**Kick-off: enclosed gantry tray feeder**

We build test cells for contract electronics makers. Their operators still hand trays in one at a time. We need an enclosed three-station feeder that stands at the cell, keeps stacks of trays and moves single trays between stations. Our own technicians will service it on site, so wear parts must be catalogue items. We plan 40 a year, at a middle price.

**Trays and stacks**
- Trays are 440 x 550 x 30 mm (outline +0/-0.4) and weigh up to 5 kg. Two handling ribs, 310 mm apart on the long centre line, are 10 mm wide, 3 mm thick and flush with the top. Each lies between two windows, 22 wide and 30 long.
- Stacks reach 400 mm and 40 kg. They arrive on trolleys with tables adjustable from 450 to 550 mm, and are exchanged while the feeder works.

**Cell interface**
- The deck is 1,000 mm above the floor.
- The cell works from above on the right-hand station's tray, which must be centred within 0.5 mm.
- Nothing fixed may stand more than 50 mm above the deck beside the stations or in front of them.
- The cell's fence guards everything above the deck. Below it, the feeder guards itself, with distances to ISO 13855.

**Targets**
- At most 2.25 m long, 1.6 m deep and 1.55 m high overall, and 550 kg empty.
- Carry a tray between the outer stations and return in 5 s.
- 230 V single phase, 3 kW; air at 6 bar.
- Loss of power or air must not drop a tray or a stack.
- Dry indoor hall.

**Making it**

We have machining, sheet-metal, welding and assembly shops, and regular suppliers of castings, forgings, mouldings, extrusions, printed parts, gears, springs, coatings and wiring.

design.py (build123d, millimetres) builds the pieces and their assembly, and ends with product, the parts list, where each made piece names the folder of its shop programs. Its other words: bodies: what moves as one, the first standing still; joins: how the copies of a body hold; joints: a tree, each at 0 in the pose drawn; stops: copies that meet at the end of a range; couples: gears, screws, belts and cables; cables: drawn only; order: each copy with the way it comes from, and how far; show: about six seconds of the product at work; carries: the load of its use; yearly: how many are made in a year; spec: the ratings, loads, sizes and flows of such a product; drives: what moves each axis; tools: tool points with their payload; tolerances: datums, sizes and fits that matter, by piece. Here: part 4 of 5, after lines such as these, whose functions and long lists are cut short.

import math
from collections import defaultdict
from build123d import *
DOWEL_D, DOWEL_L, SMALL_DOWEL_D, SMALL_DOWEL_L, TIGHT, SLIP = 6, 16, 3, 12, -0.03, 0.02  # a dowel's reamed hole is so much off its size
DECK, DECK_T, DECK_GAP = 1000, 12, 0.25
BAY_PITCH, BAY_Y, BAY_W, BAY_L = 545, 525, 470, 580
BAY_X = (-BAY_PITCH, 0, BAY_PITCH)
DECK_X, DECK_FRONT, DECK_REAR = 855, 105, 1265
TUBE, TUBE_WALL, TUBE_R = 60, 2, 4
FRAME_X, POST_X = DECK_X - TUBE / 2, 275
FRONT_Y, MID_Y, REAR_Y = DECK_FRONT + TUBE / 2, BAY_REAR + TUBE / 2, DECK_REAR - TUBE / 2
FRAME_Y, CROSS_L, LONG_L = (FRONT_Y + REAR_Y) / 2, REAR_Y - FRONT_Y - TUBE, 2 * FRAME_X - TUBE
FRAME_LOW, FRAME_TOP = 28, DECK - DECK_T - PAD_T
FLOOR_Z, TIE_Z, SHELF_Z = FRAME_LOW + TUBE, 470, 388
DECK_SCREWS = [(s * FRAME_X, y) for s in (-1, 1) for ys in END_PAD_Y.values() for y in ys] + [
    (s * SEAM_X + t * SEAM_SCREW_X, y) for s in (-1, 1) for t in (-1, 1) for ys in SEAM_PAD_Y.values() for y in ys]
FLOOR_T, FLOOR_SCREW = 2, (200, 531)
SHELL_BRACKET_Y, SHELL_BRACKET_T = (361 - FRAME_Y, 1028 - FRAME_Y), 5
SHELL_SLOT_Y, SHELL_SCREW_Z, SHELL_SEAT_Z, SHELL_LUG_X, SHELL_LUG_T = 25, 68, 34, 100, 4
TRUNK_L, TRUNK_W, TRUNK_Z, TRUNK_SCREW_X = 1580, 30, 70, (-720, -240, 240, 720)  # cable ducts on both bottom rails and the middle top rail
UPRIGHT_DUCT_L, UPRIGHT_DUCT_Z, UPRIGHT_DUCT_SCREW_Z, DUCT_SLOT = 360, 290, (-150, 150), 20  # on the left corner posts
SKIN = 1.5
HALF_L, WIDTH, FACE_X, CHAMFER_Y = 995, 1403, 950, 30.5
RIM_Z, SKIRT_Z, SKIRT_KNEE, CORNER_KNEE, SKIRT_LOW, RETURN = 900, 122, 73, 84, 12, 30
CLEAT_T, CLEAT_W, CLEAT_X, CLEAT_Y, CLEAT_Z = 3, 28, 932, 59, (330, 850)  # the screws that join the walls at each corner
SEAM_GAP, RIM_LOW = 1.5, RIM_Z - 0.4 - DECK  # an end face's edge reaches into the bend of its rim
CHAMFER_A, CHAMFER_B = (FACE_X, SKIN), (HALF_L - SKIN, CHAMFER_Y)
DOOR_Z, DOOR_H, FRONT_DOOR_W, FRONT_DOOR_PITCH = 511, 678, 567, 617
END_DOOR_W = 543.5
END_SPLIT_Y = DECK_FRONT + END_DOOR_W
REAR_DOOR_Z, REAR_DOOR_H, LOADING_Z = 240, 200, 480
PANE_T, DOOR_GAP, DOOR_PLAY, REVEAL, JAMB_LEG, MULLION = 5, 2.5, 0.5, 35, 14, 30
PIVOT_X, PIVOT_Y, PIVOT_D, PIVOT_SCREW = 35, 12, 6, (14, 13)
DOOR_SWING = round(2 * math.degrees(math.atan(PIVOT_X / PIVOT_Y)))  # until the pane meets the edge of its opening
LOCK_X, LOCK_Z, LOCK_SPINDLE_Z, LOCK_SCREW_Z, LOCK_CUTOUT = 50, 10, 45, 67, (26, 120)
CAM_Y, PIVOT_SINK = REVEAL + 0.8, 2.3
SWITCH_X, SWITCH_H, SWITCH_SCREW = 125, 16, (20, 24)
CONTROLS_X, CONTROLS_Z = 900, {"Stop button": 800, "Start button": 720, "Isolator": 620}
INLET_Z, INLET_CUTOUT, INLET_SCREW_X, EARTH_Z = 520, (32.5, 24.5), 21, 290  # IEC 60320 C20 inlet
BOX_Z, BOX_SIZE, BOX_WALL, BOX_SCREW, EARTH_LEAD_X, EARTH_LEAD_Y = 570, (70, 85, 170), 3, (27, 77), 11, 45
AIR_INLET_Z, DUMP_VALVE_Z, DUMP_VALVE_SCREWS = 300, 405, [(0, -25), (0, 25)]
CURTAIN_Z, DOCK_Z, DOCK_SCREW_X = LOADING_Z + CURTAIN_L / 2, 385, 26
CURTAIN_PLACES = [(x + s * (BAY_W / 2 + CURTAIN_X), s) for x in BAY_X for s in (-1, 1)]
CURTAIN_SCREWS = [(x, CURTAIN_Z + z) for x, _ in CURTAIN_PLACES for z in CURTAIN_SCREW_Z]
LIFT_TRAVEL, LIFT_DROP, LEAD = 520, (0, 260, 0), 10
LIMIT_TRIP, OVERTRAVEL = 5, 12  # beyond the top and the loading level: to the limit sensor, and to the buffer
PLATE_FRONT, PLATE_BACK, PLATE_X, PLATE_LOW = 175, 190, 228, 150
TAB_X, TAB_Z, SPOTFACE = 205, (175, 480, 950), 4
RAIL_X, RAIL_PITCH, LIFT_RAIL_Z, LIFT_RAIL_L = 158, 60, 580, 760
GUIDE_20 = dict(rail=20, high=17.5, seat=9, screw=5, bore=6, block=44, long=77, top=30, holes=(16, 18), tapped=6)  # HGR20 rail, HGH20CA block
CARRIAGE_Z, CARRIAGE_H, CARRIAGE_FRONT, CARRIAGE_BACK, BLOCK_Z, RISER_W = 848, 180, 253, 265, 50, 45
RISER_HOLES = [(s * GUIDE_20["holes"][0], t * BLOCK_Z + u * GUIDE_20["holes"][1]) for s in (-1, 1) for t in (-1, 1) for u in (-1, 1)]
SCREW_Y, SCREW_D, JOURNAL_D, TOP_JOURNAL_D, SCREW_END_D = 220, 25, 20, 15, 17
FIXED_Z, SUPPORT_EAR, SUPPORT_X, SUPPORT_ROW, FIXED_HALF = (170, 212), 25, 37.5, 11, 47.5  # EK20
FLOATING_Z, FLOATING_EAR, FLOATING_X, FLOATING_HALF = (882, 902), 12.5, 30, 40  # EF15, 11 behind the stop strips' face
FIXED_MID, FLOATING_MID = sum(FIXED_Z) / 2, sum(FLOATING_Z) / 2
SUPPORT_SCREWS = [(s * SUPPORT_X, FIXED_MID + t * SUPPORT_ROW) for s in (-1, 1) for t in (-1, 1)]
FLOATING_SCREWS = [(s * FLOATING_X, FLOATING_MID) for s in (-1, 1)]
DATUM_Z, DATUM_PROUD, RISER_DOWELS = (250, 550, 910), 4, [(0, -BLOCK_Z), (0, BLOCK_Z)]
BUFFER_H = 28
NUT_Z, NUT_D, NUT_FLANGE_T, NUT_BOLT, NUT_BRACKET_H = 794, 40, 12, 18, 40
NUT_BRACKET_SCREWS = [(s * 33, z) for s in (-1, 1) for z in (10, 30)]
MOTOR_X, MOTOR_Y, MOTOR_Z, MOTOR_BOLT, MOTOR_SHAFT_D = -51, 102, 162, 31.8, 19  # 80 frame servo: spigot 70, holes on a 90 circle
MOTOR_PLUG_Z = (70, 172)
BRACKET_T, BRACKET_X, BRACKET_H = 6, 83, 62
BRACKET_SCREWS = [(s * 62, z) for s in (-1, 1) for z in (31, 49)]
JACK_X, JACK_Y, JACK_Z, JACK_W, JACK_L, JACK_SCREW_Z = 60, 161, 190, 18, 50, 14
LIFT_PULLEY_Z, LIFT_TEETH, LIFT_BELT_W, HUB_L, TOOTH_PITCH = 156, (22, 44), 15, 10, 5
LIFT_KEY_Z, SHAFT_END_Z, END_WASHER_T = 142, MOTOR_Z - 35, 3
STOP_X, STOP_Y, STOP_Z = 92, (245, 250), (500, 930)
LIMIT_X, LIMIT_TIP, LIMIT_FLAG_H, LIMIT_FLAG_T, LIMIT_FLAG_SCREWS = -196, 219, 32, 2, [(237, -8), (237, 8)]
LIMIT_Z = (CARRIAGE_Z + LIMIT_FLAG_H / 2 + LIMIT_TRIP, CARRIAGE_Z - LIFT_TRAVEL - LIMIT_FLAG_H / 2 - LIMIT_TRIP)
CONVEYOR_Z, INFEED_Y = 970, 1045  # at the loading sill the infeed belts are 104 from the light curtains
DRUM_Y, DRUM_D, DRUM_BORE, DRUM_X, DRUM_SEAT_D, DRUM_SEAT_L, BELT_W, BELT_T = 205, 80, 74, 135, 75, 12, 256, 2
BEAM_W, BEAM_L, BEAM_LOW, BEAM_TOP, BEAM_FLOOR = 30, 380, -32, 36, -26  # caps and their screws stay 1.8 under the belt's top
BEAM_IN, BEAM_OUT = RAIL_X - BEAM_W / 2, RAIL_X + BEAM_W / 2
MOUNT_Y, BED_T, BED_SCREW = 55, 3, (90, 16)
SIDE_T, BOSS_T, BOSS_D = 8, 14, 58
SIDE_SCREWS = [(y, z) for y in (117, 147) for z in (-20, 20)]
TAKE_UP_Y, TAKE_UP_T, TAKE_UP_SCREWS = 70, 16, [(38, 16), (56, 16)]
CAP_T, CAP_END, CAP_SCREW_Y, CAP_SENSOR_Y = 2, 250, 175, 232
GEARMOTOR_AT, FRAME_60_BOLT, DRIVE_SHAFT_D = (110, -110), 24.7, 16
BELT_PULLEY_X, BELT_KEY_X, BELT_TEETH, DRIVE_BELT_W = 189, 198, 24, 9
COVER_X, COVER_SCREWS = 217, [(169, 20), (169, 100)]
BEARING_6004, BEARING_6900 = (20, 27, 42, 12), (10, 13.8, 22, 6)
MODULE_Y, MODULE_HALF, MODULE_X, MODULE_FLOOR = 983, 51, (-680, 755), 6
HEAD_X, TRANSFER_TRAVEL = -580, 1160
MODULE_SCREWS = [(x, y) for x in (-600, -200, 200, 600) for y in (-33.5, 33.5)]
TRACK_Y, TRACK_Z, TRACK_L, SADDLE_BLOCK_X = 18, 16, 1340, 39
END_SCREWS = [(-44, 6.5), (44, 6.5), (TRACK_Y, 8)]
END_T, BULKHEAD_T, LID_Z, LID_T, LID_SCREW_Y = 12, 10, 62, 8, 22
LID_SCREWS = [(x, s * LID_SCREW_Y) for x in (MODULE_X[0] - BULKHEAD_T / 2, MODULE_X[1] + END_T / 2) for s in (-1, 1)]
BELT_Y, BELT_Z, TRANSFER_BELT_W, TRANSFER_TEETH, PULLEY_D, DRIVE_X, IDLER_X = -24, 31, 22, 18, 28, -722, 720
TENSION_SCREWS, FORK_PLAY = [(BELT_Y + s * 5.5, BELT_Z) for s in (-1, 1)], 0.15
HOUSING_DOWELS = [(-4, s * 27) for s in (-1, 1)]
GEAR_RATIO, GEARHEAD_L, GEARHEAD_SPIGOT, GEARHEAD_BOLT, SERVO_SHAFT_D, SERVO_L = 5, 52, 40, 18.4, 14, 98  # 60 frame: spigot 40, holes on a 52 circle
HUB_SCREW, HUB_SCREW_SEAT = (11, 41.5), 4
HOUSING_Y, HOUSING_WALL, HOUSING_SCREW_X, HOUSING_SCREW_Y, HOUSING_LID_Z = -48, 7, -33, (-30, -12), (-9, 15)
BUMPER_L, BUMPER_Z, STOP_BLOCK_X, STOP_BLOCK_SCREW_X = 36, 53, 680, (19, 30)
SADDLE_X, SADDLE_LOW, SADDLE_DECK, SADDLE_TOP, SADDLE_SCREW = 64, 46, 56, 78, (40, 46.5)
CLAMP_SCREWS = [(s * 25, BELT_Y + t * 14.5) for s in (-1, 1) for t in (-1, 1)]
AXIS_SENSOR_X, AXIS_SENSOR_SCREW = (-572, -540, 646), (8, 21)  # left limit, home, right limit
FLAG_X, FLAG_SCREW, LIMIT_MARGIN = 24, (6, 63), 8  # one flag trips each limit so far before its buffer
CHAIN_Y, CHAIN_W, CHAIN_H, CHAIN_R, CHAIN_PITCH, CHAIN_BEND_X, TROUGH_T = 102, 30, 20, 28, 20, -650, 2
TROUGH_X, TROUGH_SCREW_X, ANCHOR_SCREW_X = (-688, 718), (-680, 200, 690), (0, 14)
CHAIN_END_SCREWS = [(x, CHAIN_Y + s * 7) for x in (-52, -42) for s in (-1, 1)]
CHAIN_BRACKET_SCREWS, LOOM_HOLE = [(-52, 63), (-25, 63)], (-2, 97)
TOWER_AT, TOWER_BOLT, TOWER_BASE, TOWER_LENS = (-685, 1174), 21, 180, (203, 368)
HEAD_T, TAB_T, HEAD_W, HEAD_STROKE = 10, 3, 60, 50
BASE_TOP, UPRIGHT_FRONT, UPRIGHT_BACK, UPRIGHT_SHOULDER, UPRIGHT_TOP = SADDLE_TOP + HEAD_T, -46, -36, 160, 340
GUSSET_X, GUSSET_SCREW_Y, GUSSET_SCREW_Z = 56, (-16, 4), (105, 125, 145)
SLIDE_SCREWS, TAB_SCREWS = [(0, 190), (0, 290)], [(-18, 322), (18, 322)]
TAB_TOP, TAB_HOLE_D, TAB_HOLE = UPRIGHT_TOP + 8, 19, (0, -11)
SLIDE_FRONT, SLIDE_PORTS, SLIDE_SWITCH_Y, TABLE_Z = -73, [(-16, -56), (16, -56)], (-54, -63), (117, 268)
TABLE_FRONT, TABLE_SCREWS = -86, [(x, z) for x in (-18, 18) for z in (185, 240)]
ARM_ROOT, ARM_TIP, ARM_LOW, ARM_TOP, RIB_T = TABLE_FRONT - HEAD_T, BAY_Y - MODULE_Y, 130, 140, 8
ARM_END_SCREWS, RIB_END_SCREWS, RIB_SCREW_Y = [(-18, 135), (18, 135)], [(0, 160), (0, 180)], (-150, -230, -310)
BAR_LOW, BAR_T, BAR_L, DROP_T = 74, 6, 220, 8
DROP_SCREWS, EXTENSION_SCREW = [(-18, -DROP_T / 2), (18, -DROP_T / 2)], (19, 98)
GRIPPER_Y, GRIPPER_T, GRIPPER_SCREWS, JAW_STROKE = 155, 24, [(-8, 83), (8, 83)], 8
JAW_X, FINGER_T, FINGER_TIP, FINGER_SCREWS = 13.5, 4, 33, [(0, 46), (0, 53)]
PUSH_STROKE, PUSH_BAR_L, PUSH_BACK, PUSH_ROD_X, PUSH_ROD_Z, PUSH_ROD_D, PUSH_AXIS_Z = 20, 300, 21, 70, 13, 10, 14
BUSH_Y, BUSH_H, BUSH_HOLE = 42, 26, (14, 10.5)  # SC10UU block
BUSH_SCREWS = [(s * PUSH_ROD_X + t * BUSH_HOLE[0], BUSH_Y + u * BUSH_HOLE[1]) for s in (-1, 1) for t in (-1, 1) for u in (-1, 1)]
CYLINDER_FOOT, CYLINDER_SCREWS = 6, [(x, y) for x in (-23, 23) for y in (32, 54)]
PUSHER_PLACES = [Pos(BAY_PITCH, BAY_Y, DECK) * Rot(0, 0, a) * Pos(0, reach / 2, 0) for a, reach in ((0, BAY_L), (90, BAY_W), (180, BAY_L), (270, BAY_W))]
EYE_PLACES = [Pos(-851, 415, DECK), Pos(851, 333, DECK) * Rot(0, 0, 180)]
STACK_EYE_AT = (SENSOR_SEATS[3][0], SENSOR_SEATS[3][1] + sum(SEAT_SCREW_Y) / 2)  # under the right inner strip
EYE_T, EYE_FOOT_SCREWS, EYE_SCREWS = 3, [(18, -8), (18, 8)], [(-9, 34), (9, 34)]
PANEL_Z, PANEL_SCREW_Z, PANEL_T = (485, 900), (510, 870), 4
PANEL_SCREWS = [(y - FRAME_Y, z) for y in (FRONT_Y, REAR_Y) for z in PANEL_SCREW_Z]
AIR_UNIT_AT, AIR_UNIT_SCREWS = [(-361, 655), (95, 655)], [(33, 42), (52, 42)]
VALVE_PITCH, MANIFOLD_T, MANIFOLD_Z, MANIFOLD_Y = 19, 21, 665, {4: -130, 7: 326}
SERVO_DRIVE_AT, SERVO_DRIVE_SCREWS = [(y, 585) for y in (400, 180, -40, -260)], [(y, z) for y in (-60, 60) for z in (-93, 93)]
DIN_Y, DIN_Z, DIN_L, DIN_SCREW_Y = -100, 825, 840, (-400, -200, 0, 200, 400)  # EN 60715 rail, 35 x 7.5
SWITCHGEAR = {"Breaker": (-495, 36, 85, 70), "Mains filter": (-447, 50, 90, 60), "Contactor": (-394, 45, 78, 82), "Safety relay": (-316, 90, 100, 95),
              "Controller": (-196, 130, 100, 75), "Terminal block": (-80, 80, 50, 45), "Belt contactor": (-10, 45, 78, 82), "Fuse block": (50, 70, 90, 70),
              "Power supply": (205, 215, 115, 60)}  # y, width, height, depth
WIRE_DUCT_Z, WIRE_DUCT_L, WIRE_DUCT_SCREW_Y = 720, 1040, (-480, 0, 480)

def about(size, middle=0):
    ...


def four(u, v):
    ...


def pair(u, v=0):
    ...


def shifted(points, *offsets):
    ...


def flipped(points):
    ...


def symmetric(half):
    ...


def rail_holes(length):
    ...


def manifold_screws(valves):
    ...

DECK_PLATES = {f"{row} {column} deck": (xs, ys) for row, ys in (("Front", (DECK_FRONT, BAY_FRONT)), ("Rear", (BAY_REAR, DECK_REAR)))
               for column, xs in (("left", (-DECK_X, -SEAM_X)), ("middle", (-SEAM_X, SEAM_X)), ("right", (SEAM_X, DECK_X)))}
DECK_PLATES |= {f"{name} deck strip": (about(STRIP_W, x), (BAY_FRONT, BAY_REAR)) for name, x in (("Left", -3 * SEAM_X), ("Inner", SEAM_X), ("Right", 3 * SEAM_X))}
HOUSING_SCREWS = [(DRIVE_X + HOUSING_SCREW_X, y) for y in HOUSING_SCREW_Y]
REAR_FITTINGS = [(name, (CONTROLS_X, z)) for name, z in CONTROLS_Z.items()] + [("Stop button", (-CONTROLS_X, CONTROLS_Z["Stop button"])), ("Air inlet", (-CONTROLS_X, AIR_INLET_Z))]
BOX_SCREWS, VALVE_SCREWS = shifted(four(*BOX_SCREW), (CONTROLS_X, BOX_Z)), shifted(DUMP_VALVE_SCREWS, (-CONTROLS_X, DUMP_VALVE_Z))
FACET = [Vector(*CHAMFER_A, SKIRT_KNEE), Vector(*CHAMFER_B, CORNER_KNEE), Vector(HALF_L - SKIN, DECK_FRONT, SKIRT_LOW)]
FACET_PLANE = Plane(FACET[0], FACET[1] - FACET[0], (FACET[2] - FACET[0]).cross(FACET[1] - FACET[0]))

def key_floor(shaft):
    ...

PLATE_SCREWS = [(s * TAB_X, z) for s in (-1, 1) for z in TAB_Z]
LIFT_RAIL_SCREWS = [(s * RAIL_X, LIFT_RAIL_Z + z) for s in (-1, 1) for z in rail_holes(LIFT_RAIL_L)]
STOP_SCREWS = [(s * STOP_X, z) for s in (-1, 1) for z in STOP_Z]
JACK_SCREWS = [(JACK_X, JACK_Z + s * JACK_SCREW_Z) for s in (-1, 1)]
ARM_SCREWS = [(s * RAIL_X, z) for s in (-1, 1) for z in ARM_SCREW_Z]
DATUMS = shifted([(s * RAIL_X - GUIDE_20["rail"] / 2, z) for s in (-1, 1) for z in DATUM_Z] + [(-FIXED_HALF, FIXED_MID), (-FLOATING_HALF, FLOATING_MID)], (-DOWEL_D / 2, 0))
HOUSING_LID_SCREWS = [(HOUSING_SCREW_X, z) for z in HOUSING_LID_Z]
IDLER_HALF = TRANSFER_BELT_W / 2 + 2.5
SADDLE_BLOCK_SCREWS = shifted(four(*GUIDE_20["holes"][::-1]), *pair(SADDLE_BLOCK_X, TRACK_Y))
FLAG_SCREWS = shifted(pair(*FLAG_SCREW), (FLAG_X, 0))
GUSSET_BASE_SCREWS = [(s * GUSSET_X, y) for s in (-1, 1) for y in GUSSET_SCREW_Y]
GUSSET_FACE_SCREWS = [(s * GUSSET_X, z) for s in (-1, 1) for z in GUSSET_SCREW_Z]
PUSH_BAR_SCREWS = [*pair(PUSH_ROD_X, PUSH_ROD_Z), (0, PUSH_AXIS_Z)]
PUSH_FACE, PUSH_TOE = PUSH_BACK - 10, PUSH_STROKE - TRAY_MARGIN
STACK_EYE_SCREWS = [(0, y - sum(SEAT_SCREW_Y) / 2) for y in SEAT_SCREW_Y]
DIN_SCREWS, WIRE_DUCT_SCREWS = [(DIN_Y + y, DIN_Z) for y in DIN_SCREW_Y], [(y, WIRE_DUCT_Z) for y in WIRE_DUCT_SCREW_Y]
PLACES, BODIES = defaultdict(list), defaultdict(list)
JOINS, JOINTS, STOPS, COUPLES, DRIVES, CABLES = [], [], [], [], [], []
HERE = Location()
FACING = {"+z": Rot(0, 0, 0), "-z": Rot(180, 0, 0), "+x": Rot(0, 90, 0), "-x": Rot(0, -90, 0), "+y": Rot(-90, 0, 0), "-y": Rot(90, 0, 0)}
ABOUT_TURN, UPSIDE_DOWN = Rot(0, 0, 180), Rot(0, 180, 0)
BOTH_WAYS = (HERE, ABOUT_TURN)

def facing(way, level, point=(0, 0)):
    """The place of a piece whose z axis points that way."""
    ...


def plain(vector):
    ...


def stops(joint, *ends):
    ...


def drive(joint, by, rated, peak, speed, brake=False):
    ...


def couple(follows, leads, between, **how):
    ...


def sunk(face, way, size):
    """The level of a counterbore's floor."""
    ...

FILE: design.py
def fit_conveyor(host, name, place, *moves):
    kit = host.aside(f"{name} conveyor", place)
    driven, idle = kit.joint(name, "hinge", (0, DRUM_Y, 0), "+x"), kit.joint(f"{name} idler", "hinge", (0, -DRUM_Y, 0), "+x")
    motor = kit.joint(f"{name} motor", "hinge", (BEAM_OUT, *GEARMOTOR_AT), "+x")
    kit.put("Slider bed")
    for turn in BOTH_WAYS:
        kit.within(turn).put("Conveyor beam", Pos(RAIL_X, 0), "+x", 30)
        kit.within(turn).screws("Button", 4, 8, "-x", BEAM_IN - BED_T, pair(*BED_SCREW))
    for body, y, turns in ((driven, DRUM_Y, (HERE, UPSIDE_DOWN)), (idle, -DRUM_Y, (FACING["-z"], ABOUT_TURN))):
        drum = kit.aside(f"{body} drum")
        shell = drum.put("Drum tube", facing("+x", 0, (y, 0)), body=body)
        for k, turn in enumerate(turns):
            end = drum.within(turn)
            stub = end.put("Drive stub" if turn is HERE else "Drum stub", facing("+x", DRUM_X, (DRUM_Y, 0)) * ABOUT_TURN, "+x", 30, body=body, press=[shell])
            side = end.aside(f"{body} bearing {k + 1}", Pos(BEAM_OUT, 0))
            plate, seat = side.put("Drive plate" if turn is HERE else "Bearing plate"), facing("+x", 0, (DRUM_Y, 0))
            outer, inner = side.step([side.copy("Drum bearing outer", seat), side.copy("Drum bearing inner", seat, body)], "-x", 30)
            JOINS.extend([[outer, plate, "press"], [inner, stub, "press"]])
            end.add(side, "+x", 60)
        kit.add(drum, "+y" if y > 0 else "-y", 160)
        for turn in turns:
            kit.within(turn).screws("Button", 5, 16, "+x", BEAM_OUT + SIDE_T, SIDE_SCREWS)
    band = kit.put("Conveyor belt", Location(Plane.YZ.shift_origin((0, -DRUM_Y, 0))), "wound")
    couple(idle, driven, [f"Drum tube-{len(PLACES['Drum tube']) - k}" for k in (0, 1)], belt=band)
    for way, s in (("+x", 1), ("-x", -1)):
        x = s * (BEAM_OUT + TAKE_UP_T / 2)
        kit.put("Tension block", Pos(x, 0), way, 60)
        kit.screws("Cap", 5, 25, way, s * (BEAM_OUT + TAKE_UP_T), flipped(TAKE_UP_SCREWS))
        kit.screws("Set", 6, 30, "+y", 30 - TAKE_UP_Y, [(x, 0)])
    seat = facing("-x", BEAM_OUT, GEARMOTOR_AT)
    drive(driven, kit.step([kit.copy("Conveyor motor", seat), kit.copy("Conveyor motor shaft", seat, motor)], "-x", 50, "-z", 100), 7.5, 10, 360)
    kit.screws("Cap", 4, 16, "+x", BEAM_OUT + SIDE_T, shifted(four(FRAME_60_BOLT, FRAME_60_BOLT), GEARMOTOR_AT))
    pulleys = []
    for body, (y, z) in ((motor, GEARMOTOR_AT), (driven, (DRUM_Y, 0))):
        kit.put("Pulley key", facing("-x", BELT_KEY_X, (y, z + key_floor(DRIVE_SHAFT_D))), "-z", 10, "+x", 40, body=body)
        pulleys.append(kit.put("Conveyor pulley", facing("-x", BELT_PULLEY_X, (y, z)), "+x", 40, body=body))
        kit.screws("Set", 6, 8, "+z", z + DRIVE_SHAFT_D / 2 + 8, [(BELT_PULLEY_X + HUB_L / 2, y)], body)
    run = Plane((BELT_PULLEY_X, DRUM_Y, 0), (0, GEARMOTOR_AT[0] - DRUM_Y, GEARMOTOR_AT[1]), (-1, 0, 0))
    couple(motor, driven, pulleys, belt=kit.put("Drive belt", Location(run), "wound"))
    kit.put("Drive cover", HERE, "+x", 70)
    kit.screws("Button", 3, 8, "+z", BEAM_TOP + SKIN, COVER_SCREWS)
    for s, turn in ((1, HERE), (-1, ABOUT_TURN)):
        kit.put("Beam cap", Pos(RAIL_X, 0) * turn, "+z", 80)
        cap = kit.aside(f"sensor cap {len(PLACES['Tray sensor']) + 1}", Pos(-RAIL_X, 0) * turn)
        cap.put("Beam cap")
        cap.put("Tray sensor", Pos(0, CAP_SENSOR_Y, BEAM_TOP), "-z", 70)
        kit.add(cap, "+z", 80)
        y, (motor_y, motor_z) = s * CAP_SENSOR_Y, GEARMOTOR_AT
        cable(2.5, kit.on((-RAIL_X, y, BEAM_TOP - 20), (-RAIL_X, y, 0), (-141, y, -20), (-141, y, -52), (-141, motor_y + s * 16, -52),
                          (-20, motor_y + s * 16, motor_z), (BEAM_OUT - 115, motor_y + s * 16, motor_z)))
    kit.screws("Button", 4, 16, "+z", BEAM_TOP + CAP_T, four(RAIL_X, CAP_SCREW_Y))
    host.add(kit, *moves)
    host.within(place).screws("Cap", 5, 16, "+z", BEAM_FLOOR, four(RAIL_X, MOUNT_Y))
    return kit.on((BEAM_OUT - 127, *GEARMOTOR_AT), (0, *GEARMOTOR_AT))


def fit_lift(machine, number):
    name, x, drop = f"lift {number + 1}", BAY_X[number], LIFT_DROP[number]
    bay, lowered = machine.within(Pos(x, 0)), Pos(0, 0, -drop)
    lift = bay.aside(f"{name} unit")
    lift.joint(name, "slide", (0, SCREW_Y, CARRIAGE_Z - drop), "+z", range=[drop - LIFT_TRAVEL - OVERTRAVEL, drop + OVERTRAVEL])
    spindle, motor = lift.joint(f"{name} screw", "hinge", (0, SCREW_Y, FIXED_MID), "+z"), lift.joint(f"{name} motor", "hinge", (MOTOR_X, MOTOR_Y, MOTOR_Z), "+z")
    lift.dowels("Dowel", "+y", PLATE_BACK + DATUM_PROUD - DOWEL_L, DATUMS, lift.put("Lift plate", Pos(0, PLATE_BACK)))
    for rail_x in (-RAIL_X, RAIL_X):
        blocks = [lift.copy("Lift block", lowered * Pos(rail_x, PLATE_BACK, CARRIAGE_Z + z), name) for z in (-BLOCK_Z, BLOCK_Z)]
        lift.put("Lift rail", Pos(rail_x, PLATE_BACK, LIFT_RAIL_Z), "+y", 50)
        lift.screws("Cap", 5, 20, "+y", PLATE_BACK + GUIDE_20["seat"], [hole for hole in LIFT_RAIL_SCREWS if hole[0] == rail_x])
        lift.step(blocks, "+z", drop + 240)

    screw = lift.aside(f"{name} screw set", Pos(0, SCREW_Y))
    shaft, nut = screw.step([screw.copy("Ball screw", HERE, spindle), screw.copy("Ball nut", lowered * Pos(0, 0, NUT_Z), name)])
    couple(spindle, name, [shaft, nut], ratio=-360 / LEAD, unit=True)
    screw.put("Nut bracket", lowered * Pos(0, 0, NUT_Z), "+z", drop + 130, body=name)
    screw.screws("Cap", 6, 25, "-z", NUT_Z - NUT_FLANGE_T - drop, four(NUT_BOLT, NUT_BOLT), name)
    for housing, rings, z, buffer_z, way, travel in (("Fixed support", "Fixed support rings", FIXED_MID, FIXED_Z[1], "-z", -LIFT_TRAVEL - OVERTRAVEL),
                                                    ("Floating support", "Floating support ring", FLOATING_MID, FLOATING_Z[0] - BUFFER_H, "+z", OVERTRAVEL)):
        unit = screw.aside(f"{name} {housing.lower()}")
        case, inner = unit.step([unit.copy(housing, Pos(0, 0, z)), unit.copy(rings, Pos(0, 0, z), spindle)])
        stops(name, (drop + travel, nut, unit.put("Lift buffer", Pos(0, 0, buffer_z), "+y", 60, glue=[case])))
        JOINS.append([inner, shaft, "press"])  # a light push fit, held by the locknut below and a circlip above
        screw.add(unit, way, 130)
    screw.put("Locknut", Pos(0, 0, FIXED_Z[0]), "-z", 60, body=spindle)
    lift.add(screw, "+y", 60)
    lift.screws("Cap", 10, 35, "+y", PLATE_BACK + SUPPORT_EAR, SUPPORT_SCREWS)
    lift.screws("Cap", 8, 25, "+y", PLATE_BACK + FLOATING_EAR, FLOATING_SCREWS)
    lift.step([lift.copy("Stop spacer", facing("+y", PLATE_BACK, point)) for point in STOP_SCREWS], "+y", 80)
    lift.step([lift.copy("Stop strip", Pos(s * STOP_X, STOP_Y[1])) for s in (-1, 1)], "+y", 30)
    lift.screws("Countersunk", 5, 70, "+y", STOP_Y[1], STOP_SCREWS)
    lift.step([lift.copy("Limit sensor", Pos(LIMIT_X, PLATE_BACK, z)) for z in LIMIT_Z], "+y", 100)

    carriage = lift.aside(f"{name} carriage", lowered * Pos(0, 0, CARRIAGE_Z), name)
    back = carriage.put("Carriage plate", Pos(0, CARRIAGE_FRONT))
    carriage.step([carriage.copy("Lift arm", Pos(s * RAIL_X, CARRIAGE_BACK)) for s in (-1, 1)], "+y", 30)
    carriage.screws("Cap", 6, 20, "-y", sunk(CARRIAGE_FRONT, 1, 6), ARM_SCREWS)
    for rail_x in (-RAIL_X, RAIL_X):
        pins = carriage.dowels("Dowel", "-y", CARRIAGE_FRONT + DOWEL_L / 2, shifted(RISER_DOWELS, (rail_x, 0)), back)
        carriage.put("Riser", Pos(rail_x, PLATE_BACK + GUIDE_20["top"]), "-y", 30, press=pins)
    carriage.put("Limit flag", Pos(-RAIL_X - RISER_W / 2, 0), "-x", 30)
    carriage.screws("Button", 4, 10, "-x", -RAIL_X - RISER_W / 2 - LIMIT_FLAG_T, LIMIT_FLAG_SCREWS)
    moving = lift.within(lowered * Pos(0, 0, CARRIAGE_Z), name)
    moving.add(carriage, "+y", 30)
    moving.screws("Cap", 5, 50, "+y", CARRIAGE_BACK, shifted(RISER_HOLES, *pair(RAIL_X)))
    moving.screws("Cap", 6, 25, "+y", CARRIAGE_BACK, shifted(NUT_BRACKET_SCREWS, (0, NUT_Z - CARRIAGE_Z)))  # tightened once the carriage has run from end to end
    bay.add(lift, "+y", 10, "+z", 900)
    bay.screws("Cap", 8, 20, "+y", PLATE_BACK - SPOTFACE, PLATE_SCREWS, room=100)

    servo = bay.aside(f"{name} servo", Pos(MOTOR_X, MOTOR_Y, MOTOR_Z))
    bracket = servo.put("Motor bracket")
    for s in (-1, 1):
        servo.put("Motor gusset", Pos(s * (BRACKET_X - BRACKET_T / 2), 0), "+z", 80, weld=[bracket])
    drive(name, servo.step([servo.copy("Lift motor"), servo.copy("Lift motor rotor", HERE, motor)], "+z", 110), 2500, 7000, 250, brake=True)
    servo.screws("Cap", 6, 14, "+z", 8, four(MOTOR_BOLT, MOTOR_BOLT))
    pulleys = []
    for end, key, pulley, d in ((servo.within(Pos(0, 0, -MOTOR_Z), motor), "Wide key", "Lift motor pulley", MOTOR_SHAFT_D),
                                (screw.within(body=spindle), "Pulley key", "Lift screw pulley", SCREW_END_D)):
        end.put(key, Pos(key_floor(d), 0, LIFT_KEY_Z), "-x", 10, "-z", 40)
        pulleys.append(end.put(pulley, Pos(0, 0, LIFT_PULLEY_Z), "-z", 40))
        end.screws("Set", 6, 8, "+x", d / 2 + 8, [(0, LIFT_PULLEY_Z - HUB_L / 2)])
        end.put("End washer", facing("-z", SHAFT_END_Z), "-z", 20)
        end.screws("Cap", 6, 16, "-z", SHAFT_END_Z - END_WASHER_T)
    bay.add(servo, "-y", 100)
    bay.screws("Cap", 6, 16, "-y", PLATE_FRONT - BRACKET_T, shifted(BRACKET_SCREWS, (MOTOR_X, MOTOR_Z)))
    run = Plane((MOTOR_X, MOTOR_Y, LIFT_PULLEY_Z), (-MOTOR_X, SCREW_Y - MOTOR_Y, 0))
    couple(motor, spindle, pulleys, belt=bay.put("Lift belt", Location(run), "wound"))
    bay.put("Jack block", Pos(JACK_X, PLATE_FRONT, JACK_Z), "-y", 140)
    bay.screws("Cap", 5, 35, "-y", PLATE_FRONT - 25, JACK_SCREWS)
    jack = bay.aside(f"{name} jack screw", Pos(0, JACK_Y, JACK_Z))
    jack.put("Jack screw", facing("+x", MOTOR_X + BRACKET_X + JACK_L))
    jack.put("Jack nut", facing("+x", JACK_X + JACK_W / 2), "-x", JACK_L + 10)
    bay.add(jack, "+x", JACK_L + 10)

    for k, (d, z) in enumerate(zip((8, 6), MOTOR_PLUG_Z)):  # power with brake, and encoder
        way = along_bottom(FRONT_Y, x + 100 + DUCT_SLOT * k)
        cable(d, [(x + MOTOR_X + 57, MOTOR_Y, MOTOR_Z + z), (way[0][0], MOTOR_Y, MOTOR_Z + z)], way, to_drive(number))
    for k, z in enumerate(LIMIT_Z):
        cable(4, bay.on((LIMIT_X, PLATE_BACK - 18, z)), along_bottom(FRONT_Y, x + LIMIT_X + DUCT_SLOT * k, z), to_device("Controller"))
    loop = fit_conveyor(bay.within(lowered, name), f"belt {number + 1}", Pos(0, BAY_Y, CONVEYOR_Z), "+z", drop + 220)
    lead = fit_conveyor(bay, f"infeed {number + 1}", Pos(0, INFEED_Y, CONVEYOR_Z - LIFT_TRAVEL) * ABOUT_TURN, "+z", 140, "+y", 600)
    for start, y, rail in ((loop, BAY_Y + GEARMOTOR_AT[0], FRONT_Y), (lead, INFEED_Y - GEARMOTOR_AT[0], REAR_Y)):  # the lift's is a spiral cable, 230 to 770 long, drawn straight
        cable(6, start, bay.on((0, y, CABLE_Z), (0, rail, CABLE_Z)), along_bottom(rail, x, CABLE_Z), to_device("Terminal block"))


def fit_deck(machine):
    for name, (xs, ys) in DECK_PLATES.items():
        place = Pos(sum(xs) / 2, sum(ys) / 2, DECK)
        if name == "Inner deck strip":
            strip = machine.aside("sensor strip")
            strip.put(name, place)
            eye = strip.within(Pos(*STACK_EYE_AT, DECK - DECK_T))
            eye.put("Stack sensor", HERE, "-z", 20)
            eye.screws("Cap", 4, 20, "-z", -12, STACK_EYE_SCREWS)
            machine.add(strip, "+z", 60)
            place = Pos(-BAY_PITCH, 0) * place  # its twin carries no sensor
        machine.put(name, place, "+z", 60)
    machine.screws("Cap", 8, 12, "+z", sunk(DECK, -1, 8), DECK_SCREWS)


def fit_transfer(machine):
    module = machine.within(Pos(0, MODULE_Y, DECK))
    axis = module.joint("transfer", "slide", (HEAD_X, TRACK_Y, BELT_Z), "+x", range=[0, TRANSFER_TRAVEL])
    output, motor, idler = (module.joint(f"transfer {name}", "hinge", (x, y, BELT_Z), "+y")
                            for name, x, y in (("pulley", DRIVE_X, 0), ("motor", DRIVE_X, GEARHEAD_L), ("idler", IDLER_X, BELT_Y)))
    moving = module.within(Pos(HEAD_X, 0), axis)
    module.put("Module body", HERE, "+z", 60)
    module.screws("Cap", 5, 16, "+z", MODULE_FLOOR, MODULE_SCREWS)
    lying = Pos(0, TRACK_Y, TRACK_Z) * Location(Plane.YZ)
    module.put("Transfer rail", lying, "+z", 60)
    module.screws("Cap", 5, 20, "+z", TRACK_Z + GUIDE_20["seat"], [(x, TRACK_Y) for x in rail_holes(TRACK_L)])
    moving.step([moving.copy("Transfer block", Pos(s * SADDLE_BLOCK_X, 0) * lying) for s in (-1, 1)], "-x", 350)
    carriage = moving.aside("transfer carriage")
    saddle = carriage.put("Transfer carriage")
    clamp = carriage.put("Belt clamp", Pos(0, 0, SADDLE_LOW), "-z", 20)
    carriage.screws("Cap", 3, 12, "+z", sunk(SADDLE_DECK, -1, 3), CLAMP_SCREWS)
    moving.add(carriage, "+z", 40)
    moving.screws("Cap", 5, 10, "+z", sunk(SADDLE_DECK, -1, 5), SADDLE_BLOCK_SCREWS)
    bulkhead = module.aside("bulkhead", Pos(MODULE_X[0], 0))
    wall = bulkhead.put("Module bulkhead")
    bulkhead.dowels("Small dowel", "-x", SMALL_DOWEL_L - BULKHEAD_T - 5, shifted(HOUSING_DOWELS, (0, BELT_Z)), wall)
    near = bulkhead.put("End buffer", facing("+x", 0, (TRACK_Y, BUMPER_Z)), "+x", 20)
    module.add(bulkhead, "+z", 100)
    module.screws("Cap", 4, 12, "-x", sunk(MODULE_X[0] - BULKHEAD_T, 1, 4), END_SCREWS)
    module.put("Module end plate", Pos(MODULE_X[1], 0), "+z", 100)
    module.screws("Cap", 4, 16, "+x", sunk(MODULE_X[1] + END_T, -1, 4), END_SCREWS)
    module.put("Stop block", Pos(STOP_BLOCK_X, TRACK_Y, TRACK_Z), "+z", 80)
    module.screws("Cap", 4, 16, "+z", TRACK_Z + 8, [(STOP_BLOCK_X + x, TRACK_Y) for x in STOP_BLOCK_SCREW_X])
    far = module.put("End buffer", facing("-x", STOP_BLOCK_X, (TRACK_Y, BUMPER_Z)), "-x", 15, "+z", 50)
    stops(axis, (0, saddle, near), (TRANSFER_TRAVEL, saddle, far))

    head = module.aside("transfer drive", Pos(DRIVE_X, 0, BELT_Z))
    head.put("Drive housing")
    parts = (("Gearhead", None), ("Gearhead output", output), ("Gearhead input", motor))
    _, slow, fast = head.step([head.copy(piece, FACING["+y"], body) for piece, body in parts], "+y", 50)
    couple(motor, output, [fast, slow], ratio=GEAR_RATIO, unit=True)
    head.screws("Cap", 5, 16, "-y", -HOUSING_WALL, four(GEARHEAD_BOLT, GEARHEAD_BOLT))
    servo = head.step([head.copy("Transfer motor", facing("+y", GEARHEAD_L)), head.copy("Transfer motor rotor", facing("+y", GEARHEAD_L), motor)], "+y", 50)
    head.screws("Cap", 4, 12, "+x", HUB_SCREW_SEAT, [(HUB_SCREW[1], -HUB_SCREW[0])], motor)
    JOINS.append([fast, servo[1], "clamp"])
    drive(axis, servo, 430, 800, 900)
    head.screws("Cap", 5, 16, "+y", GEARHEAD_L + 7, four(FRAME_60_BOLT, FRAME_60_BOLT))
    head.put("Pulley key", facing("+y", BELT_Y, (key_floor(SERVO_SHAFT_D), 0)), "-x", 6, "-y", 50, body=output)
    pulley = head.put("Transfer pulley", facing("+y", BELT_Y), "-y", 50, body=output)
    head.screws("Set", 4, 5, "+x", SERVO_SHAFT_D / 2 + 5, [(BELT_Y, 0)], output)
    module.add(head, "-x", 10, "+z", 100)
    module.screws("Cap", 5, 20, "-z", -DECK_T, HOUSING_SCREWS, room=100)

    fork = module.aside("idler", Pos(IDLER_X, BELT_Y, BELT_Z))
    cheeks = fork.put("Idler fork")
    rim = fork.put("Idler pulley", FACING["+y"], "-x", 40, body=idler)
    pin = fork.put("Idler pin", facing("+y", -20), "+y", 50, body=idler)
    fork.screws("Set", 4, 5, "-x", -BEARING_6900[0] / 2 - 5, body=idler)
    for way, s in (("+y", 1), ("-y", -1)):
        seat = facing(way, s * IDLER_HALF)
        outer, inner = fork.step([fork.copy("Idler bearing outer", seat), fork.copy("Idler bearing inner", seat, idler)], way, 20)
        JOINS.extend([[outer, cheeks, "glue"], [inner, pin, "press"]])
    module.add(fork, "+z", 80)
    module.screws("Cap", 5, 20, "+x", sunk(MODULE_X[1] + END_T, -1, 5), TENSION_SCREWS)
    band = module.put("Transfer belt", facing("+y", BELT_Y, (DRIVE_X, BELT_Z)), "wound")  # its two ends go into the slackened clamp; drawn closed
    couple(output, axis, [pulley, clamp], belt=band, ratio=360 / (TRANSFER_TEETH * TOOTH_PITCH))
    couple(idler, output, [rim, pulley], belt=band)
    module.put("Housing lid", Pos(DRIVE_X, 0, BELT_Z), "+z", 100)
    module.screws("Button", 3, 8, "-y", -MODULE_HALF, shifted(HOUSING_LID_SCREWS, (DRIVE_X, BELT_Z)))
    module.put("Module cover", HERE, "+z", 40)
    module.screws("Button", 3, 12, "+z", LID_Z + LID_T, LID_SCREWS)
    module.step([module.copy("Axis sensor", Pos(x, -MODULE_HALF)) for x in AXIS_SENSOR_X], "+z", 90)
    module.screws("Cap", 3, 10, "-y", -MODULE_HALF - 6, shifted(pair(*AXIS_SENSOR_SCREW), *[(x, 0) for x in AXIS_SENSOR_X]))
    moving.put("Sensor flag", Pos(FLAG_X, -MODULE_HALF), "+z", 50)
    moving.screws("Button", 3, 8, "-y", -MODULE_HALF - SKIN, FLAG_SCREWS)

    moving.put("Chain bracket", HERE, "+z", 40)
    moving.screws("Button", 4, 10, "+y", MODULE_HALF + TAB_T, CHAIN_BRACKET_SCREWS)
    module.put("Chain trough", Pos(0, CHAIN_Y), "+y", 350)
    module.screws("Button", 4, 10, "+z", TROUGH_T, [(x, CHAIN_Y) for x in TROUGH_SCREW_X])
    module.step([module.copy("Cable chain", Pos(CHAIN_BEND_X, CHAIN_Y, TROUGH_T)), moving.copy("Chain end link", Pos(0, 0, SADDLE_TOP))], "wound")
    module.screws("Button", 4, 12, "+z", TROUGH_T + 2.5, [(x, CHAIN_Y) for x in ANCHOR_SCREW_X])
    moving.screws("Button", 3, 6, "+z", SADDLE_TOP + TAB_T, CHAIN_END_SCREWS)
    return moving


def fit_head(carriage):
    stand = carriage.aside("head stand")
    stand.put("Head base", Pos(0, 0, SADDLE_TOP))
    stand.step([stand.copy("Head gusset", Pos(s * GUSSET_X, 0)) for s in (-1, 1)], "+z", 20)
    stand.screws("Cap", 4, 12, "-z", sunk(SADDLE_TOP, 1, 4), GUSSET_BASE_SCREWS)
    carriage.add(stand, "+z", 30)
    carriage.screws("Cap", 4, 12, "+z", sunk(BASE_TOP, -1, 4), four(*SADDLE_SCREW))
    head = carriage.joint("head", "slide", (0, SLIDE_FRONT, 200), "+z", range=[0, HEAD_STROKE])
    slide = carriage.aside("head slide")
    slide.put("Head upright")
    cylinder = slide.step([slide.copy("Slide body"), slide.copy("Slide table", HERE, head)], "-y", 20)
    drive(head, cylinder, 180, 180, 200, brake=True)  # lifting, at 6 bar; the brake is its pilot check valve
    stops(head, (0, *cylinder), (HEAD_STROKE, *cylinder))
    slide.screws("Cap", 5, 20, "+y", UPRIGHT_BACK, SLIDE_SCREWS)
    slide.put("Hose tab", HERE, "+y", 30)
    slide.put("Grommet", Pos(*TAB_HOLE, TAB_TOP - TAB_T / 2), "+z", 20)
    slide.screws("Button", 4, 10, "+y", UPRIGHT_BACK + TAB_T, TAB_SCREWS)
    carriage.add(slide, "+z", 100)
    carriage.screws("Cap", 4, 12, "-y", sunk(UPRIGHT_FRONT, 1, 4), GUSSET_FACE_SCREWS)

    arm = carriage.aside("gripper arm", body=head)
    arm.put("Arm")
    arm.put("Arm rib", HERE, "+z", 20)
    arm.screws("Cap", 4, 16, "-z", ARM_LOW, [(0, y) for y in RIB_SCREW_Y])
    arm.put("Arm adapter", HERE, "+y", 20)
    arm.screws("Cap", 4, 14, "+y", sunk(TABLE_FRONT, -1, 4), ARM_END_SCREWS + RIB_END_SCREWS)
    tip = arm.within(Pos(0, ARM_TIP))
    tip.put("Drop plate", HERE, "-y", 20)
    tip.screws("Button", 4, 16, "-y", -DROP_T, ARM_END_SCREWS)
    tip.put("Gripper bar", Pos(0, 0, BAR_LOW), "-z", 20)
    tip.screws("Cap", 4, 14, "-z", BAR_LOW, DROP_SCREWS)
    for place, turn in zip(("rear", "front"), BOTH_WAYS):
        end = tip.within(turn)
        hand = end.aside(f"{place} gripper", Pos(0, GRIPPER_Y))
        sides = [hand.within(side) for side in BOTH_WAYS]
        bodies = [side.joint(f"{place} jaw {k + 1}", "slide", (JAW_X, 0, 60), "-x", range=[0, JAW_STROKE]) for k, side in enumerate(sides)]
        case, *jaws = hand.step([hand.copy("Gripper body")] + [side.copy("Gripper jaw", HERE, body) for side, body in zip(sides, bodies)])
        for side, body, jaw in zip(sides, bodies, jaws):
            drive(body, [case, jaw], 34, 40, 50, brake=True)  # the brake is the gripper's pilot check valve
            stops(body, (0, case, jaw), (JAW_STROKE, case, jaw))
            side.put("Finger", Pos(JAW_X, 0), "+x", 20, body=body)
            side.screws("Cap", 3, 10, "+x", JAW_X + FINGER_T, FINGER_SCREWS, body)
        hand.put("Gripper extension", Pos(0, -GRIPPER_Y, BAR_LOW + BAR_T), "-y", 20)
        hand.screws("Cap", 3, 30, "+y", GRIPPER_T / 2, GRIPPER_SCREWS)
        end.add(hand, "+x", 80)
        end.screws("Cap", 4, 12, "+z", BAR_LOW + 2 * BAR_T, pair(*EXTENSION_SCREW))
    carriage.add(arm, "+z", 360)
    carriage.screws("Cap", 5, 12, "-y", sunk(ARM_ROOT, 1, 5), TABLE_SCREWS, head)


END_PLACES = [Pos(0, FRAME_Y) * turn * Pos(DECK_X, 0) for turn in BOTH_WAYS]
REAR_WALL, RIM_CLEAT_Z = Pos(0, WIDTH) * ABOUT_TURN, DECK + RIM_LOW - CLEAT_T
END_WALLS = {"right": Pos(HALF_L, END_SPLIT_Y) * Rot(0, 0, 90), "left": Pos(-HALF_L, END_SPLIT_Y) * Rot(0, 0, -90)}


def handed(s, origin, along, up):
    """The place of a flat piece on the right (s = 1), or of the same piece turned over on the left."""
    origin, along, up = (Vector(s * v.X, v.Y, v.Z) for v in map(Vector, (origin, along, up)))
    return Location(Plane(origin, along, along.cross(up)))


def on_chamfer(s, z):
    along = (Vector(CHAMFER_B) - Vector(CHAMFER_A)).normalized()
    return handed(s, Vector(*CHAMFER_A, z) + Vector(along.Y, -along.X) * (SKIN / 2), along, (0, 0, 1))

def fit_rim(machine):
    """A welded ring that is laid on the frame's ledges before the gantry goes on."""
    ring = machine.aside("rim")
    front = ring.put("Front rim", Pos(0, 0, DECK))
    ring.put("Seam strip", Pos(0, 0, RIM_Z), "-z", 30, weld=[front])
    ends = []
    for s, out, wall in ((1, "+x", END_WALLS["right"]), (-1, "-x", END_WALLS["left"])):
        ends.append(ring.put("End rim", Pos(0, WIDTH / 2 - END_SPLIT_Y, DECK) * wall, "+z", 5, out, 160, weld=[front]))
        for y in (FRONT_Y, REAR_Y):
            ring.put("Tapped cleat", Pos(s * CLEAT_X, y, RIM_CLEAT_Z) * Rot(0, 0, s * 90), "-z", 30, weld=ends[-1:])
    rear = ring.put("Rear rim", REAR_WALL * Pos(0, 0, DECK), "+z", 120, weld=ends)
    ring.put("Rear seam strip", REAR_WALL * Pos(0, 0, RIM_Z), "-z", 40, weld=[rear])
    for wall, rim in ((HERE, front), (REAR_WALL, rear)):
        for s in (-1, 1):
            ring.put("Rim corner", wall * on_chamfer(s, RIM_Z), "+z", 120, weld=[rim])
    machine.add(ring, "+z", 130)


def fit_shell(machine):
    for place in END_PLACES:
        end = machine.within(place)
        end.step([end.copy("Shell bracket", Pos(0, y)) for y in SHELL_BRACKET_Y], "+x", 30)
        end.screws("Cap", 5, 16, "+x", SHELL_BRACKET_T, shifted(pair(SHELL_SLOT_Y, SHELL_SCREW_Z), *[(y, 0) for y in SHELL_BRACKET_Y]))
    walls = {side: machine.aside(f"{side} wall") for side in ("right", "left", "front", "rear")}  # each is TIG welded from inside, coated, and fitted out on the bench

    def line(side, wall, face, sill, jamb, middles, width, z, height, stop=None):
        """Lines a wall's door openings with angles."""
        kit = walls[side].within(wall * Pos(0, 0, z))
        sills = [kit.put(sill, turn * Pos(0, 0, -height / 2), "+y", 40, weld=[face]) for turn in (HERE, UPSIDE_DOWN)]
        for x in middles:
            jambs = [kit.put(jamb, facing(way, x + s * width / 2), "+y", 40, weld=[face, *sills]) for way, s in (("+x", -1), ("-x", 1))]
            if stop:
                kit.put(stop, Pos(x - width / 2 + 5, PANE_T + DOOR_PLAY + 2), "+y", 40, weld=jambs[:1])
        return sills

    front = walls["front"]
    front_face = front.put("Front face")
    line("front", HERE, front_face, "Front sill", "Jamb", [k * FRONT_DOOR_PITCH for k in (-1, 0, 1)], FRONT_DOOR_W, DOOR_Z, DOOR_H, "Door stop")
    apron = front.put("Front skirt", HERE, "-z", 20, weld=[front.put("Seam strip", Pos(0, 0, SKIRT_Z), "+y", 40, weld=[front_face])])
    for s, out, side in ((1, "+x", "right"), (-1, "-x", "left")):
        end, sheet = walls[side], Pos(s * (HALF_L - SKIN / 2), 0)
        corner = front.put("Skirt corner", on_chamfer(s, SKIRT_Z), "-z", 120, weld=[front_face, apron])
        middle = FACET[0] + FACET_PLANE.z_dir * math.copysign(SKIN / 2, FACET_PLANE.z_dir.X)
        facet = front.put("Skirt facet", handed(s, middle, FACET_PLANE.x_dir, FACET_PLANE.y_dir), "-z", 90, weld=[corner])
        front.put("Skirt gusset", sheet, "+y", 90, weld=[facet])
        face = end.put("End face", sheet)
        sills = line(side, END_WALLS[side], face, "End sill", "Jamb", [0], 2 * END_DOOR_W, DOOR_Z, DOOR_H)
        end.within(END_WALLS[side]).put("Mullion", Pos(0, REVEAL - MULLION / 2, DOOR_Z), "-y", 50, weld=sills)
        skirt = end.put("End skirt", sheet, out, 20, weld=[face])
        for y in SHELL_BRACKET_Y:
            end.put("Shell lug", END_PLACES[s < 0] * Pos(0, y, SHELL_SEAT_Z), "-z", 90, weld=[skirt])
        for y, z in [(y, z) for y in (CLEAT_Y, WIDTH - CLEAT_Y) for z in CLEAT_Z] + [(y, RIM_CLEAT_Z) for y in (FRONT_Y, REAR_Y)]:
            end.within(Pos(s * CLEAT_X, y, z - CLEAT_T) * Rot(0, 0, s * 90)).put("Wall cleat", HERE, "+y", 60, weld=[face if y < DECK_REAR else skirt])
    rear = walls["rear"].within(REAR_WALL)
    rear_face = rear.put("Rear face")
    rear.put("Rear skirt", HERE, "-z", 30, weld=[rear_face])
    line("rear", REAR_WALL, rear_face, "Rear sill", "Short jamb", BAY_X, BAY_W, REAR_DOOR_Z, REAR_DOOR_H, "Short door stop")
    threshold = rear.put("Loading sill", Pos(0, 0, LOADING_Z), "+y", 40, weld=[rear_face])
    for x, s in CURTAIN_PLACES:
        rear.put("Loading jamb", Pos(x, 0, CURTAIN_Z) * (HERE if s > 0 else UPSIDE_DOWN), "+y", 110, weld=[rear_face, threshold])
    for wall, face in ((front, front_face), (rear, rear_face)):
        for x, z in symmetric([(CLEAT_X, z) for z in CLEAT_Z]):
            wall.put("Tapped cleat", Pos(x, CLEAT_Y, z), "+y", 110, weld=[face])
    fit_controls(rear)
    fit_doors(walls)

    for side, place in zip(("right", "left"), END_PLACES):
        end = machine.within(place)
        end.add(walls[side], "+x", 100)
        end.screws("Button", 5, 10, "+z", SHELL_SEAT_Z + SHELL_LUG_T, [(SHELL_LUG_X, y + s * SHELL_SLOT_Y) for y in SHELL_BRACKET_Y for s in (-1, 1)])
        end.screws("Button", 5, 8, "-z", RIM_CLEAT_Z - CLEAT_T, [(CLEAT_X - DECK_X, y - FRAME_Y) for y in (FRONT_Y, REAR_Y)])
    for side, place in (("front", HERE), ("rear", REAR_WALL)):
        machine.within(place).add(walls[side], "-y", 150)
        for z in CLEAT_Z:
            machine.within(place).screws("Button", 5, 8, "-z", z - CLEAT_T, pair(CLEAT_X, CLEAT_Y), then=("+y", 70, "-z", z))


def fit_deck_gear(machine):
    for side, place in zip(("rear", "left", "front", "right"), PUSHER_PLACES):
        deck = machine.within(place)
        body = deck.joint(f"{side} pusher", "slide", (0, BUSH_Y, PUSH_ROD_Z), "-y", range=[0, PUSH_STROKE])
        bar = deck.aside(f"{side} pusher unit")
        bar.put("Pusher bar", body=body)
        bar.step([bar.copy("Pusher rod", Pos(s * PUSH_ROD_X, PUSH_BACK, PUSH_ROD_Z), body) for s in (-1, 1)], "+y", 20)
        cylinder = bar.step([bar.copy("Pusher cylinder"), bar.copy("Pusher piston", Pos(0, 0, PUSH_AXIS_Z), body)], "+y", 80)
        bar.screws("Cap", 4, 12, "-y", sunk(PUSH_FACE, 1, 4), PUSH_BAR_SCREWS, body)
        bar.step([bar.copy("Bushing block", Pos(s * PUSH_ROD_X, BUSH_Y)) for s in (-1, 1)], "+y", 80)
        deck.add(bar, "+z", 400)
        deck.screws("Cap", 4, 30, "+z", BUSH_H - 4, BUSH_SCREWS)
        deck.screws("Cap", 4, 14, "+z", CYLINDER_FOOT, CYLINDER_SCREWS)
        drive(body, cylinder, 90, 120, 100)  # back and forward, at 6 bar
        stops(body, (0, *cylinder), (PUSH_STROKE, *cylinder))
    for place in EYE_PLACES:
        eye = machine.within(place)
        eye.put("Sensor bracket", HERE, "+z", 400)
        eye.screws("Button", 3, 8, "+z", EYE_T, EYE_FOOT_SCREWS)
        eye.put("Deck sensor", HERE, "+z", 400)
        eye.screws("Button", 3, 8, "-x", 0, EYE_SCREWS)
    tower = machine.within(Pos(*TOWER_AT, DECK))
    tower.step([tower.copy("Tower foot"), tower.copy("Tower lens", Pos(0, 0, TOWER_LENS[0])), tower.copy("Tower cap", Pos(0, 0, TOWER_LENS[1]))], "+z", 400)
    tower.screws("Button", 4, 12, "+z", 5, four(TOWER_BOLT, TOWER_BOLT))


def fit_panels(machine):
    for place, name in zip(END_PLACES, ("Air panel", "Control panel")):
        end = machine.within(place)
        end.put(name, HERE, "+x", 30)
        end.screws("Button", 5, 16, "+x", PANEL_T, PANEL_SCREWS)
    air = machine.within(END_PLACES[0] * Pos(PANEL_T, 0))
    for at in AIR_UNIT_AT:
        air.put("Air unit", Pos(0, *at), "+x", 160)
    air.screws("Button", 4, 6, "+x", 2, shifted(AIR_UNIT_SCREWS, *AIR_UNIT_AT))
    for name, (valves, y) in zip(("Pusher manifold", "Head manifold"), MANIFOLD_Y.items()):
        air.put(name, Pos(0, y, MANIFOLD_Z), "+x", 160)
        air.screws("Cap", 4, 25, "+x", MANIFOLD_T, shifted(manifold_screws(valves), (y, MANIFOLD_Z)))
    control = machine.within(END_PLACES[1] * Pos(PANEL_T, 0))
    control.put("Wiring duct", Pos(0, 0, WIRE_DUCT_Z), "+x", 160)
    control.screws("Button", 4, 6, "+x", 2, WIRE_DUCT_SCREWS)
    rail = control.put("Mounting rail", Pos(0, DIN_Y, DIN_Z), "+x", 160)
    control.screws("Button", 4, 6, "+x", 1, DIN_SCREWS)
    for name, (y, width, *_) in SWITCHGEAR.items():
        control.put(name, Pos(0, y, DIN_Z), "+y", DIN_Y + DIN_L / 2 + width / 2 + 5 - y, "+x", 160, clamp=[rail])  # each can also be tilted on and off singly
    control.step([control.copy("Servo drive", Pos(0, *at)) for at in SERVO_DRIVE_AT], "+x", 160)
    control.screws("Button", 4, 8, "+x", 3, shifted(SERVO_DRIVE_SCREWS, *SERVO_DRIVE_AT))


def fit_controls(rear):
    """What the rear wall carries."""
    for name, point in REAR_FITTINGS:
        rear.put(name, facing("-y", 0, point), "-y", 90)
        rear.put("Button nut", facing("+y", SKIN, point), "+y", 60)
    inlet, stud = (CONTROLS_X, INLET_Z), (CONTROLS_X, EARTH_Z)
    screws = shifted(pair(INLET_SCREW_X), inlet)
    rear.put("Mains inlet", facing("-y", 0, inlet), "-y", 40)
    rear.screws("Button", 3, 8, "-y", -3, screws)
    rear.step([rear.copy("Small nut", facing("+y", SKIN, point)) for point in screws], "+y", 40)
    rear.screws("Button", 5, 8, "-y", 0, [stud])
    rear.put("Earth tag", facing("+y", SKIN, stud), "+y", 20)
    rear.put("Earth nut", facing("+y", SKIN + 0.8, stud), "+y", 20)
    rear.put("Terminal box", Pos(CONTROLS_X, SKIN, BOX_Z), "+y", 110)
    rear.screws("Button", 4, 8, "-y", 0, BOX_SCREWS)
    rear.put("Dump valve", Pos(-CONTROLS_X, SKIN, DUMP_VALVE_Z), "+y", 110)
    rear.screws("Button", 4, 8, "-y", 0, VALVE_SCREWS)
    for x, _ in CURTAIN_PLACES:
        rear.put("Light curtain", Pos(x, 2 * SKIN, CURTAIN_Z), "+y", 110)
        rear.screws("Button", 4, 10, "-y", 0, [screw for screw in CURTAIN_SCREWS if screw[0] == x])
    for x in BAY_X:
        rear.put("Muting switch", Pos(x, 0, DOCK_Z), "-y", 50)
        rear.screws("Button", 4, 8, "+y", SKIN, shifted(pair(DOCK_SCREW_X), (x, DOCK_Z)))


def fit_door(walls, name, piece, place, width, height, up=1):
    """up is -1 for a door that hangs the other way round. Gives the way to its switch."""
    wall, half = walls[name.split()[0]].within(place), height / 2
    door = wall.within(Pos(0, 0, -up * DOOR_PLAY), name)
    head = Pos(SWITCH_X, 0, up * half) * (UPSIDE_DOWN if up > 0 else HERE)
    switch = wall.put("Door switch", head, "-y", 60)
    wall.within(head).screws("Cap", 3, 20, "+z", SWITCH_H, pair(*SWITCH_SCREW))
    for point in pair(*SWITCH_SCREW):
        wall.within(head).put("Small nut", facing("-z", -SKIN, point), "-z", 16, "+y", 26)
    leaf = door.aside(f"{name} leaf")
    sheet = leaf.put(piece)
    magnet = leaf.put("Door magnet", head, "+y", 20, glue=[sheet])
    first = {f"{name} lock": 90} if piece != "Plain end door" else {}
    spindle = LOCK_Z + LOCK_SPINDLE_Z
    wall.joint(name, "hinge", (width - PIVOT_X, PIVOT_Y, 0), "+z", range=[0, DOOR_SWING], after=first, holds_by="hand")
    stops(name, (0, magnet, switch))
    for lock in first:
        door.joint(lock, "hinge", (LOCK_X, 0, spindle), "-y", range=[0, 90], holds_by="hand")  # shut, the handle latches in its housing
        unit = leaf.step([leaf.copy("Lock housing", Pos(LOCK_X, 0, LOCK_Z)), leaf.copy("Lock handle", Pos(LOCK_X, 0, spindle), lock)], "-y", 60)
        stops(lock, (0, *unit), (90, *unit))
        leaf.screws("Button", 3, 8, "+y", PANE_T, [(LOCK_X, z) for z in about(2 * LOCK_SCREW_Z, LOCK_Z)])
    door.add(leaf, "-y", 80)
    for turn in (HERE, UPSIDE_DOWN):
        pivot = door.within(Pos(width - PIVOT_X, 0) * turn * Pos(0, 0, DOOR_PLAY - half))
        pivot.put("Door pivot", Pos(0, PIVOT_Y), "+z", 20, "+y", 40)
        pivot.screws("Button", 4, 10, "-y", PIVOT_SINK, pair(*PIVOT_SCREW))
    for lock in first:
        door.put("Lock cam", Pos(LOCK_X, CAM_Y, spindle), "+y", 32, body=lock)
        door.screws("Button", 4, 8, "+y", CAM_Y + 3, [(LOCK_X, spindle)], lock)
    return wall.within(head).on((0, REVEAL - 2, SWITCH_H / 2), (0, DOOR_LOOP, SWITCH_H / 2), (0, DOOR_LOOP, -25))


def fit_doors(walls):
    """Goes round the cabinet, as the door circuit does."""
    ends = {side: wall * Pos(0, 0, DOOR_Z) for side, wall in END_WALLS.items()}
    doors = [("left front door", "End door", ends["left"], END_DOOR_W, DOOR_H)]
    doors += [(f"front door {k + 2}", "Front door", Pos(k * FRONT_DOOR_PITCH - FRONT_DOOR_W / 2, 0, DOOR_Z), FRONT_DOOR_W, DOOR_H) for k in (-1, 0, 1)]
    doors += [("right front door", "Plain end door", ends["right"] * UPSIDE_DOWN, END_DOOR_W, DOOR_H, -1), ("right rear door", "End door", ends["right"], END_DOOR_W, DOOR_H)]
    doors += [(f"rear door {k + 1}", "Rear door", REAR_WALL * Pos(x - BAY_W / 2, 0, REAR_DOOR_Z), BAY_W, REAR_DOOR_H) for k, x in enumerate(BAY_X)]
    doors += [("left rear door", "End door", ends["left"] * UPSIDE_DOWN, END_DOOR_W, DOOR_H, -1)]  # locked, as mains gear lies behind it
    ways = [fit_door(walls, *door) for door in doors]
    x, y, high, low = HALF_L - DOOR_LOOP, WIDTH - DOOR_LOOP, ways[0][-1][1][2], ways[-2][-1][1][2]
    corners = {0: [(-x, DOOR_LOOP, high)], 3: [(x, DOOR_LOOP, high)], 5: [(x, y - 50, high), (x, y - 50, low), (FRAME_X, y, low)],
               8: [(-FRAME_X, y, low), (-FRAME_X, y, TRUNK_Z), (-x, y - 50, TRUNK_Z), (-x, y - 50, high)]}
    for k, (a, b) in enumerate(zip(ways, ways[1:])):
        cable(4, a, corners.get(k, []), b[::-1])
    for way in (ways[0], ways[-1]):
        cable(4, way[:-1], [(-x, way[-1][1][1], OVER_PANEL)], from_above("Safety relay"))


# ======== Cables and air tubes
LEAD_GREY, AIR_BLUE, EARTH_GREEN = "#707070 rubber", "#a9b4cf plastic", "#7fae2a plastic"
CABLE_Z, DUCT_X, UNDER_PANEL, OVER_PANEL, DOOR_LOOP = FLOOR_Z + FLOOR_T + 12, -880, 450, 910, 55
LAST_SLOT = TRUNK_L // 2 - 10
TAKEN = defaultdict(int)


def cable(d, *runs, finish=LEAD_GREY):
    """A cable through corner points, each rounded to four diameters, or to the chain's radius at most."""
    points = [(p[0], Vector(*p[1])) if isinstance(p[0], str) else ("frame", Vector(*p)) for run in runs for p in run]
    through = []
    for k, ((first, a), (second, b)) in enumerate(zip(points, points[1:])):
        way, bend = (b - a).normalized(), min(4 * d, CHAIN_R, (b - a).length * (0.48 if 0 < k < len(points) - 2 else 0.9))
        through += [[first, plain(a + way * bend * (k > 0)), plain(way)], [second, plain(b - way * bend * (k < len(points) - 2)), plain(way)]]
    CABLES.append({"d": d, "finish": finish, "through": through})


def next_lane(duct):
    """The next free place in a duct's section: out from its base, and across from its middle."""
    across, out = divmod(TAKEN[duct] % 20, 5)
    TAKEN[duct] += 1
    return 13 + 6 * out, 6 * across - 9


def nearest_slot(x):
    return min(LAST_SLOT, max(-LAST_SLOT, round(x / DUCT_SLOT) * DUCT_SLOT))


def up_post(post_y, y, z):
    """From y at that height into the upright duct on a left corner post, and up to the end of the panel's wiring duct."""
    out, across = next_lane(("post", post_y))
    x = -DECK_X - out
    return [(x, y, z), (x, post_y + across, z), (x, post_y + across, WIRE_DUCT_Z + across)]


def along_bottom(rail_y, x, z=None):
    """Down from z into the duct on a bottom rail, by its nearest slot or its right end, and on to the panel."""
    out, across = next_lane(("rail", rail_y))
    x, y = x if x > DECK_X else nearest_slot(x), rail_y + math.copysign(TUBE / 2 + out, rail_y - FRAME_Y)
    return [(x, y, z)] * bool(z) + [(x, y, TRUNK_Z + across)] + up_post(rail_y, y, TRUNK_Z + across)


def overhead(start, end, z=OVER_PANEL):
    """From that height into the duct behind the middle top rail, along it, and out underneath."""
    out, across = next_lane("overhead")
    y, level = MID_Y + TUBE / 2 + out, FRAME_TOP - TUBE / 2 + across
    return [(nearest_slot(start), y, z), (nearest_slot(start), y, level), (end, y, level), (end, y, OVER_PANEL)]


def to_device(device):
    """From the wiring duct up through a slot to the next free terminal of a device on the mounting rail."""
    middle, width, height, _ = SWITCHGEAR[device]
    lanes = [y for y in range(DUCT_SLOT - WIRE_DUCT_L // 2, WIRE_DUCT_L // 2, DUCT_SLOT) if abs(y - middle) < width / 2 - 2]
    layer, slot = divmod(TAKEN[device], len(lanes))
    TAKEN[device] += 1
    x = -DECK_X - PANEL_T - 12 - 5 * (layer % 6)
    return [(x, FRAME_Y - lanes[slot], z) for z in (WIRE_DUCT_Z - 11 + next_lane("panel")[1] / 3, DIN_Z - height / 2)]


def from_above(device):
    """Down to the next free terminal on top of a device."""
    middle, width, height, _ = SWITCHGEAR[device]
    TAKEN[device, "top"] += 1
    return [(DUCT_X - 20, FRAME_Y - middle - width / 2 + 8 * TAKEN[device, "top"], z) for z in (OVER_PANEL, DIN_Z + height / 2)]
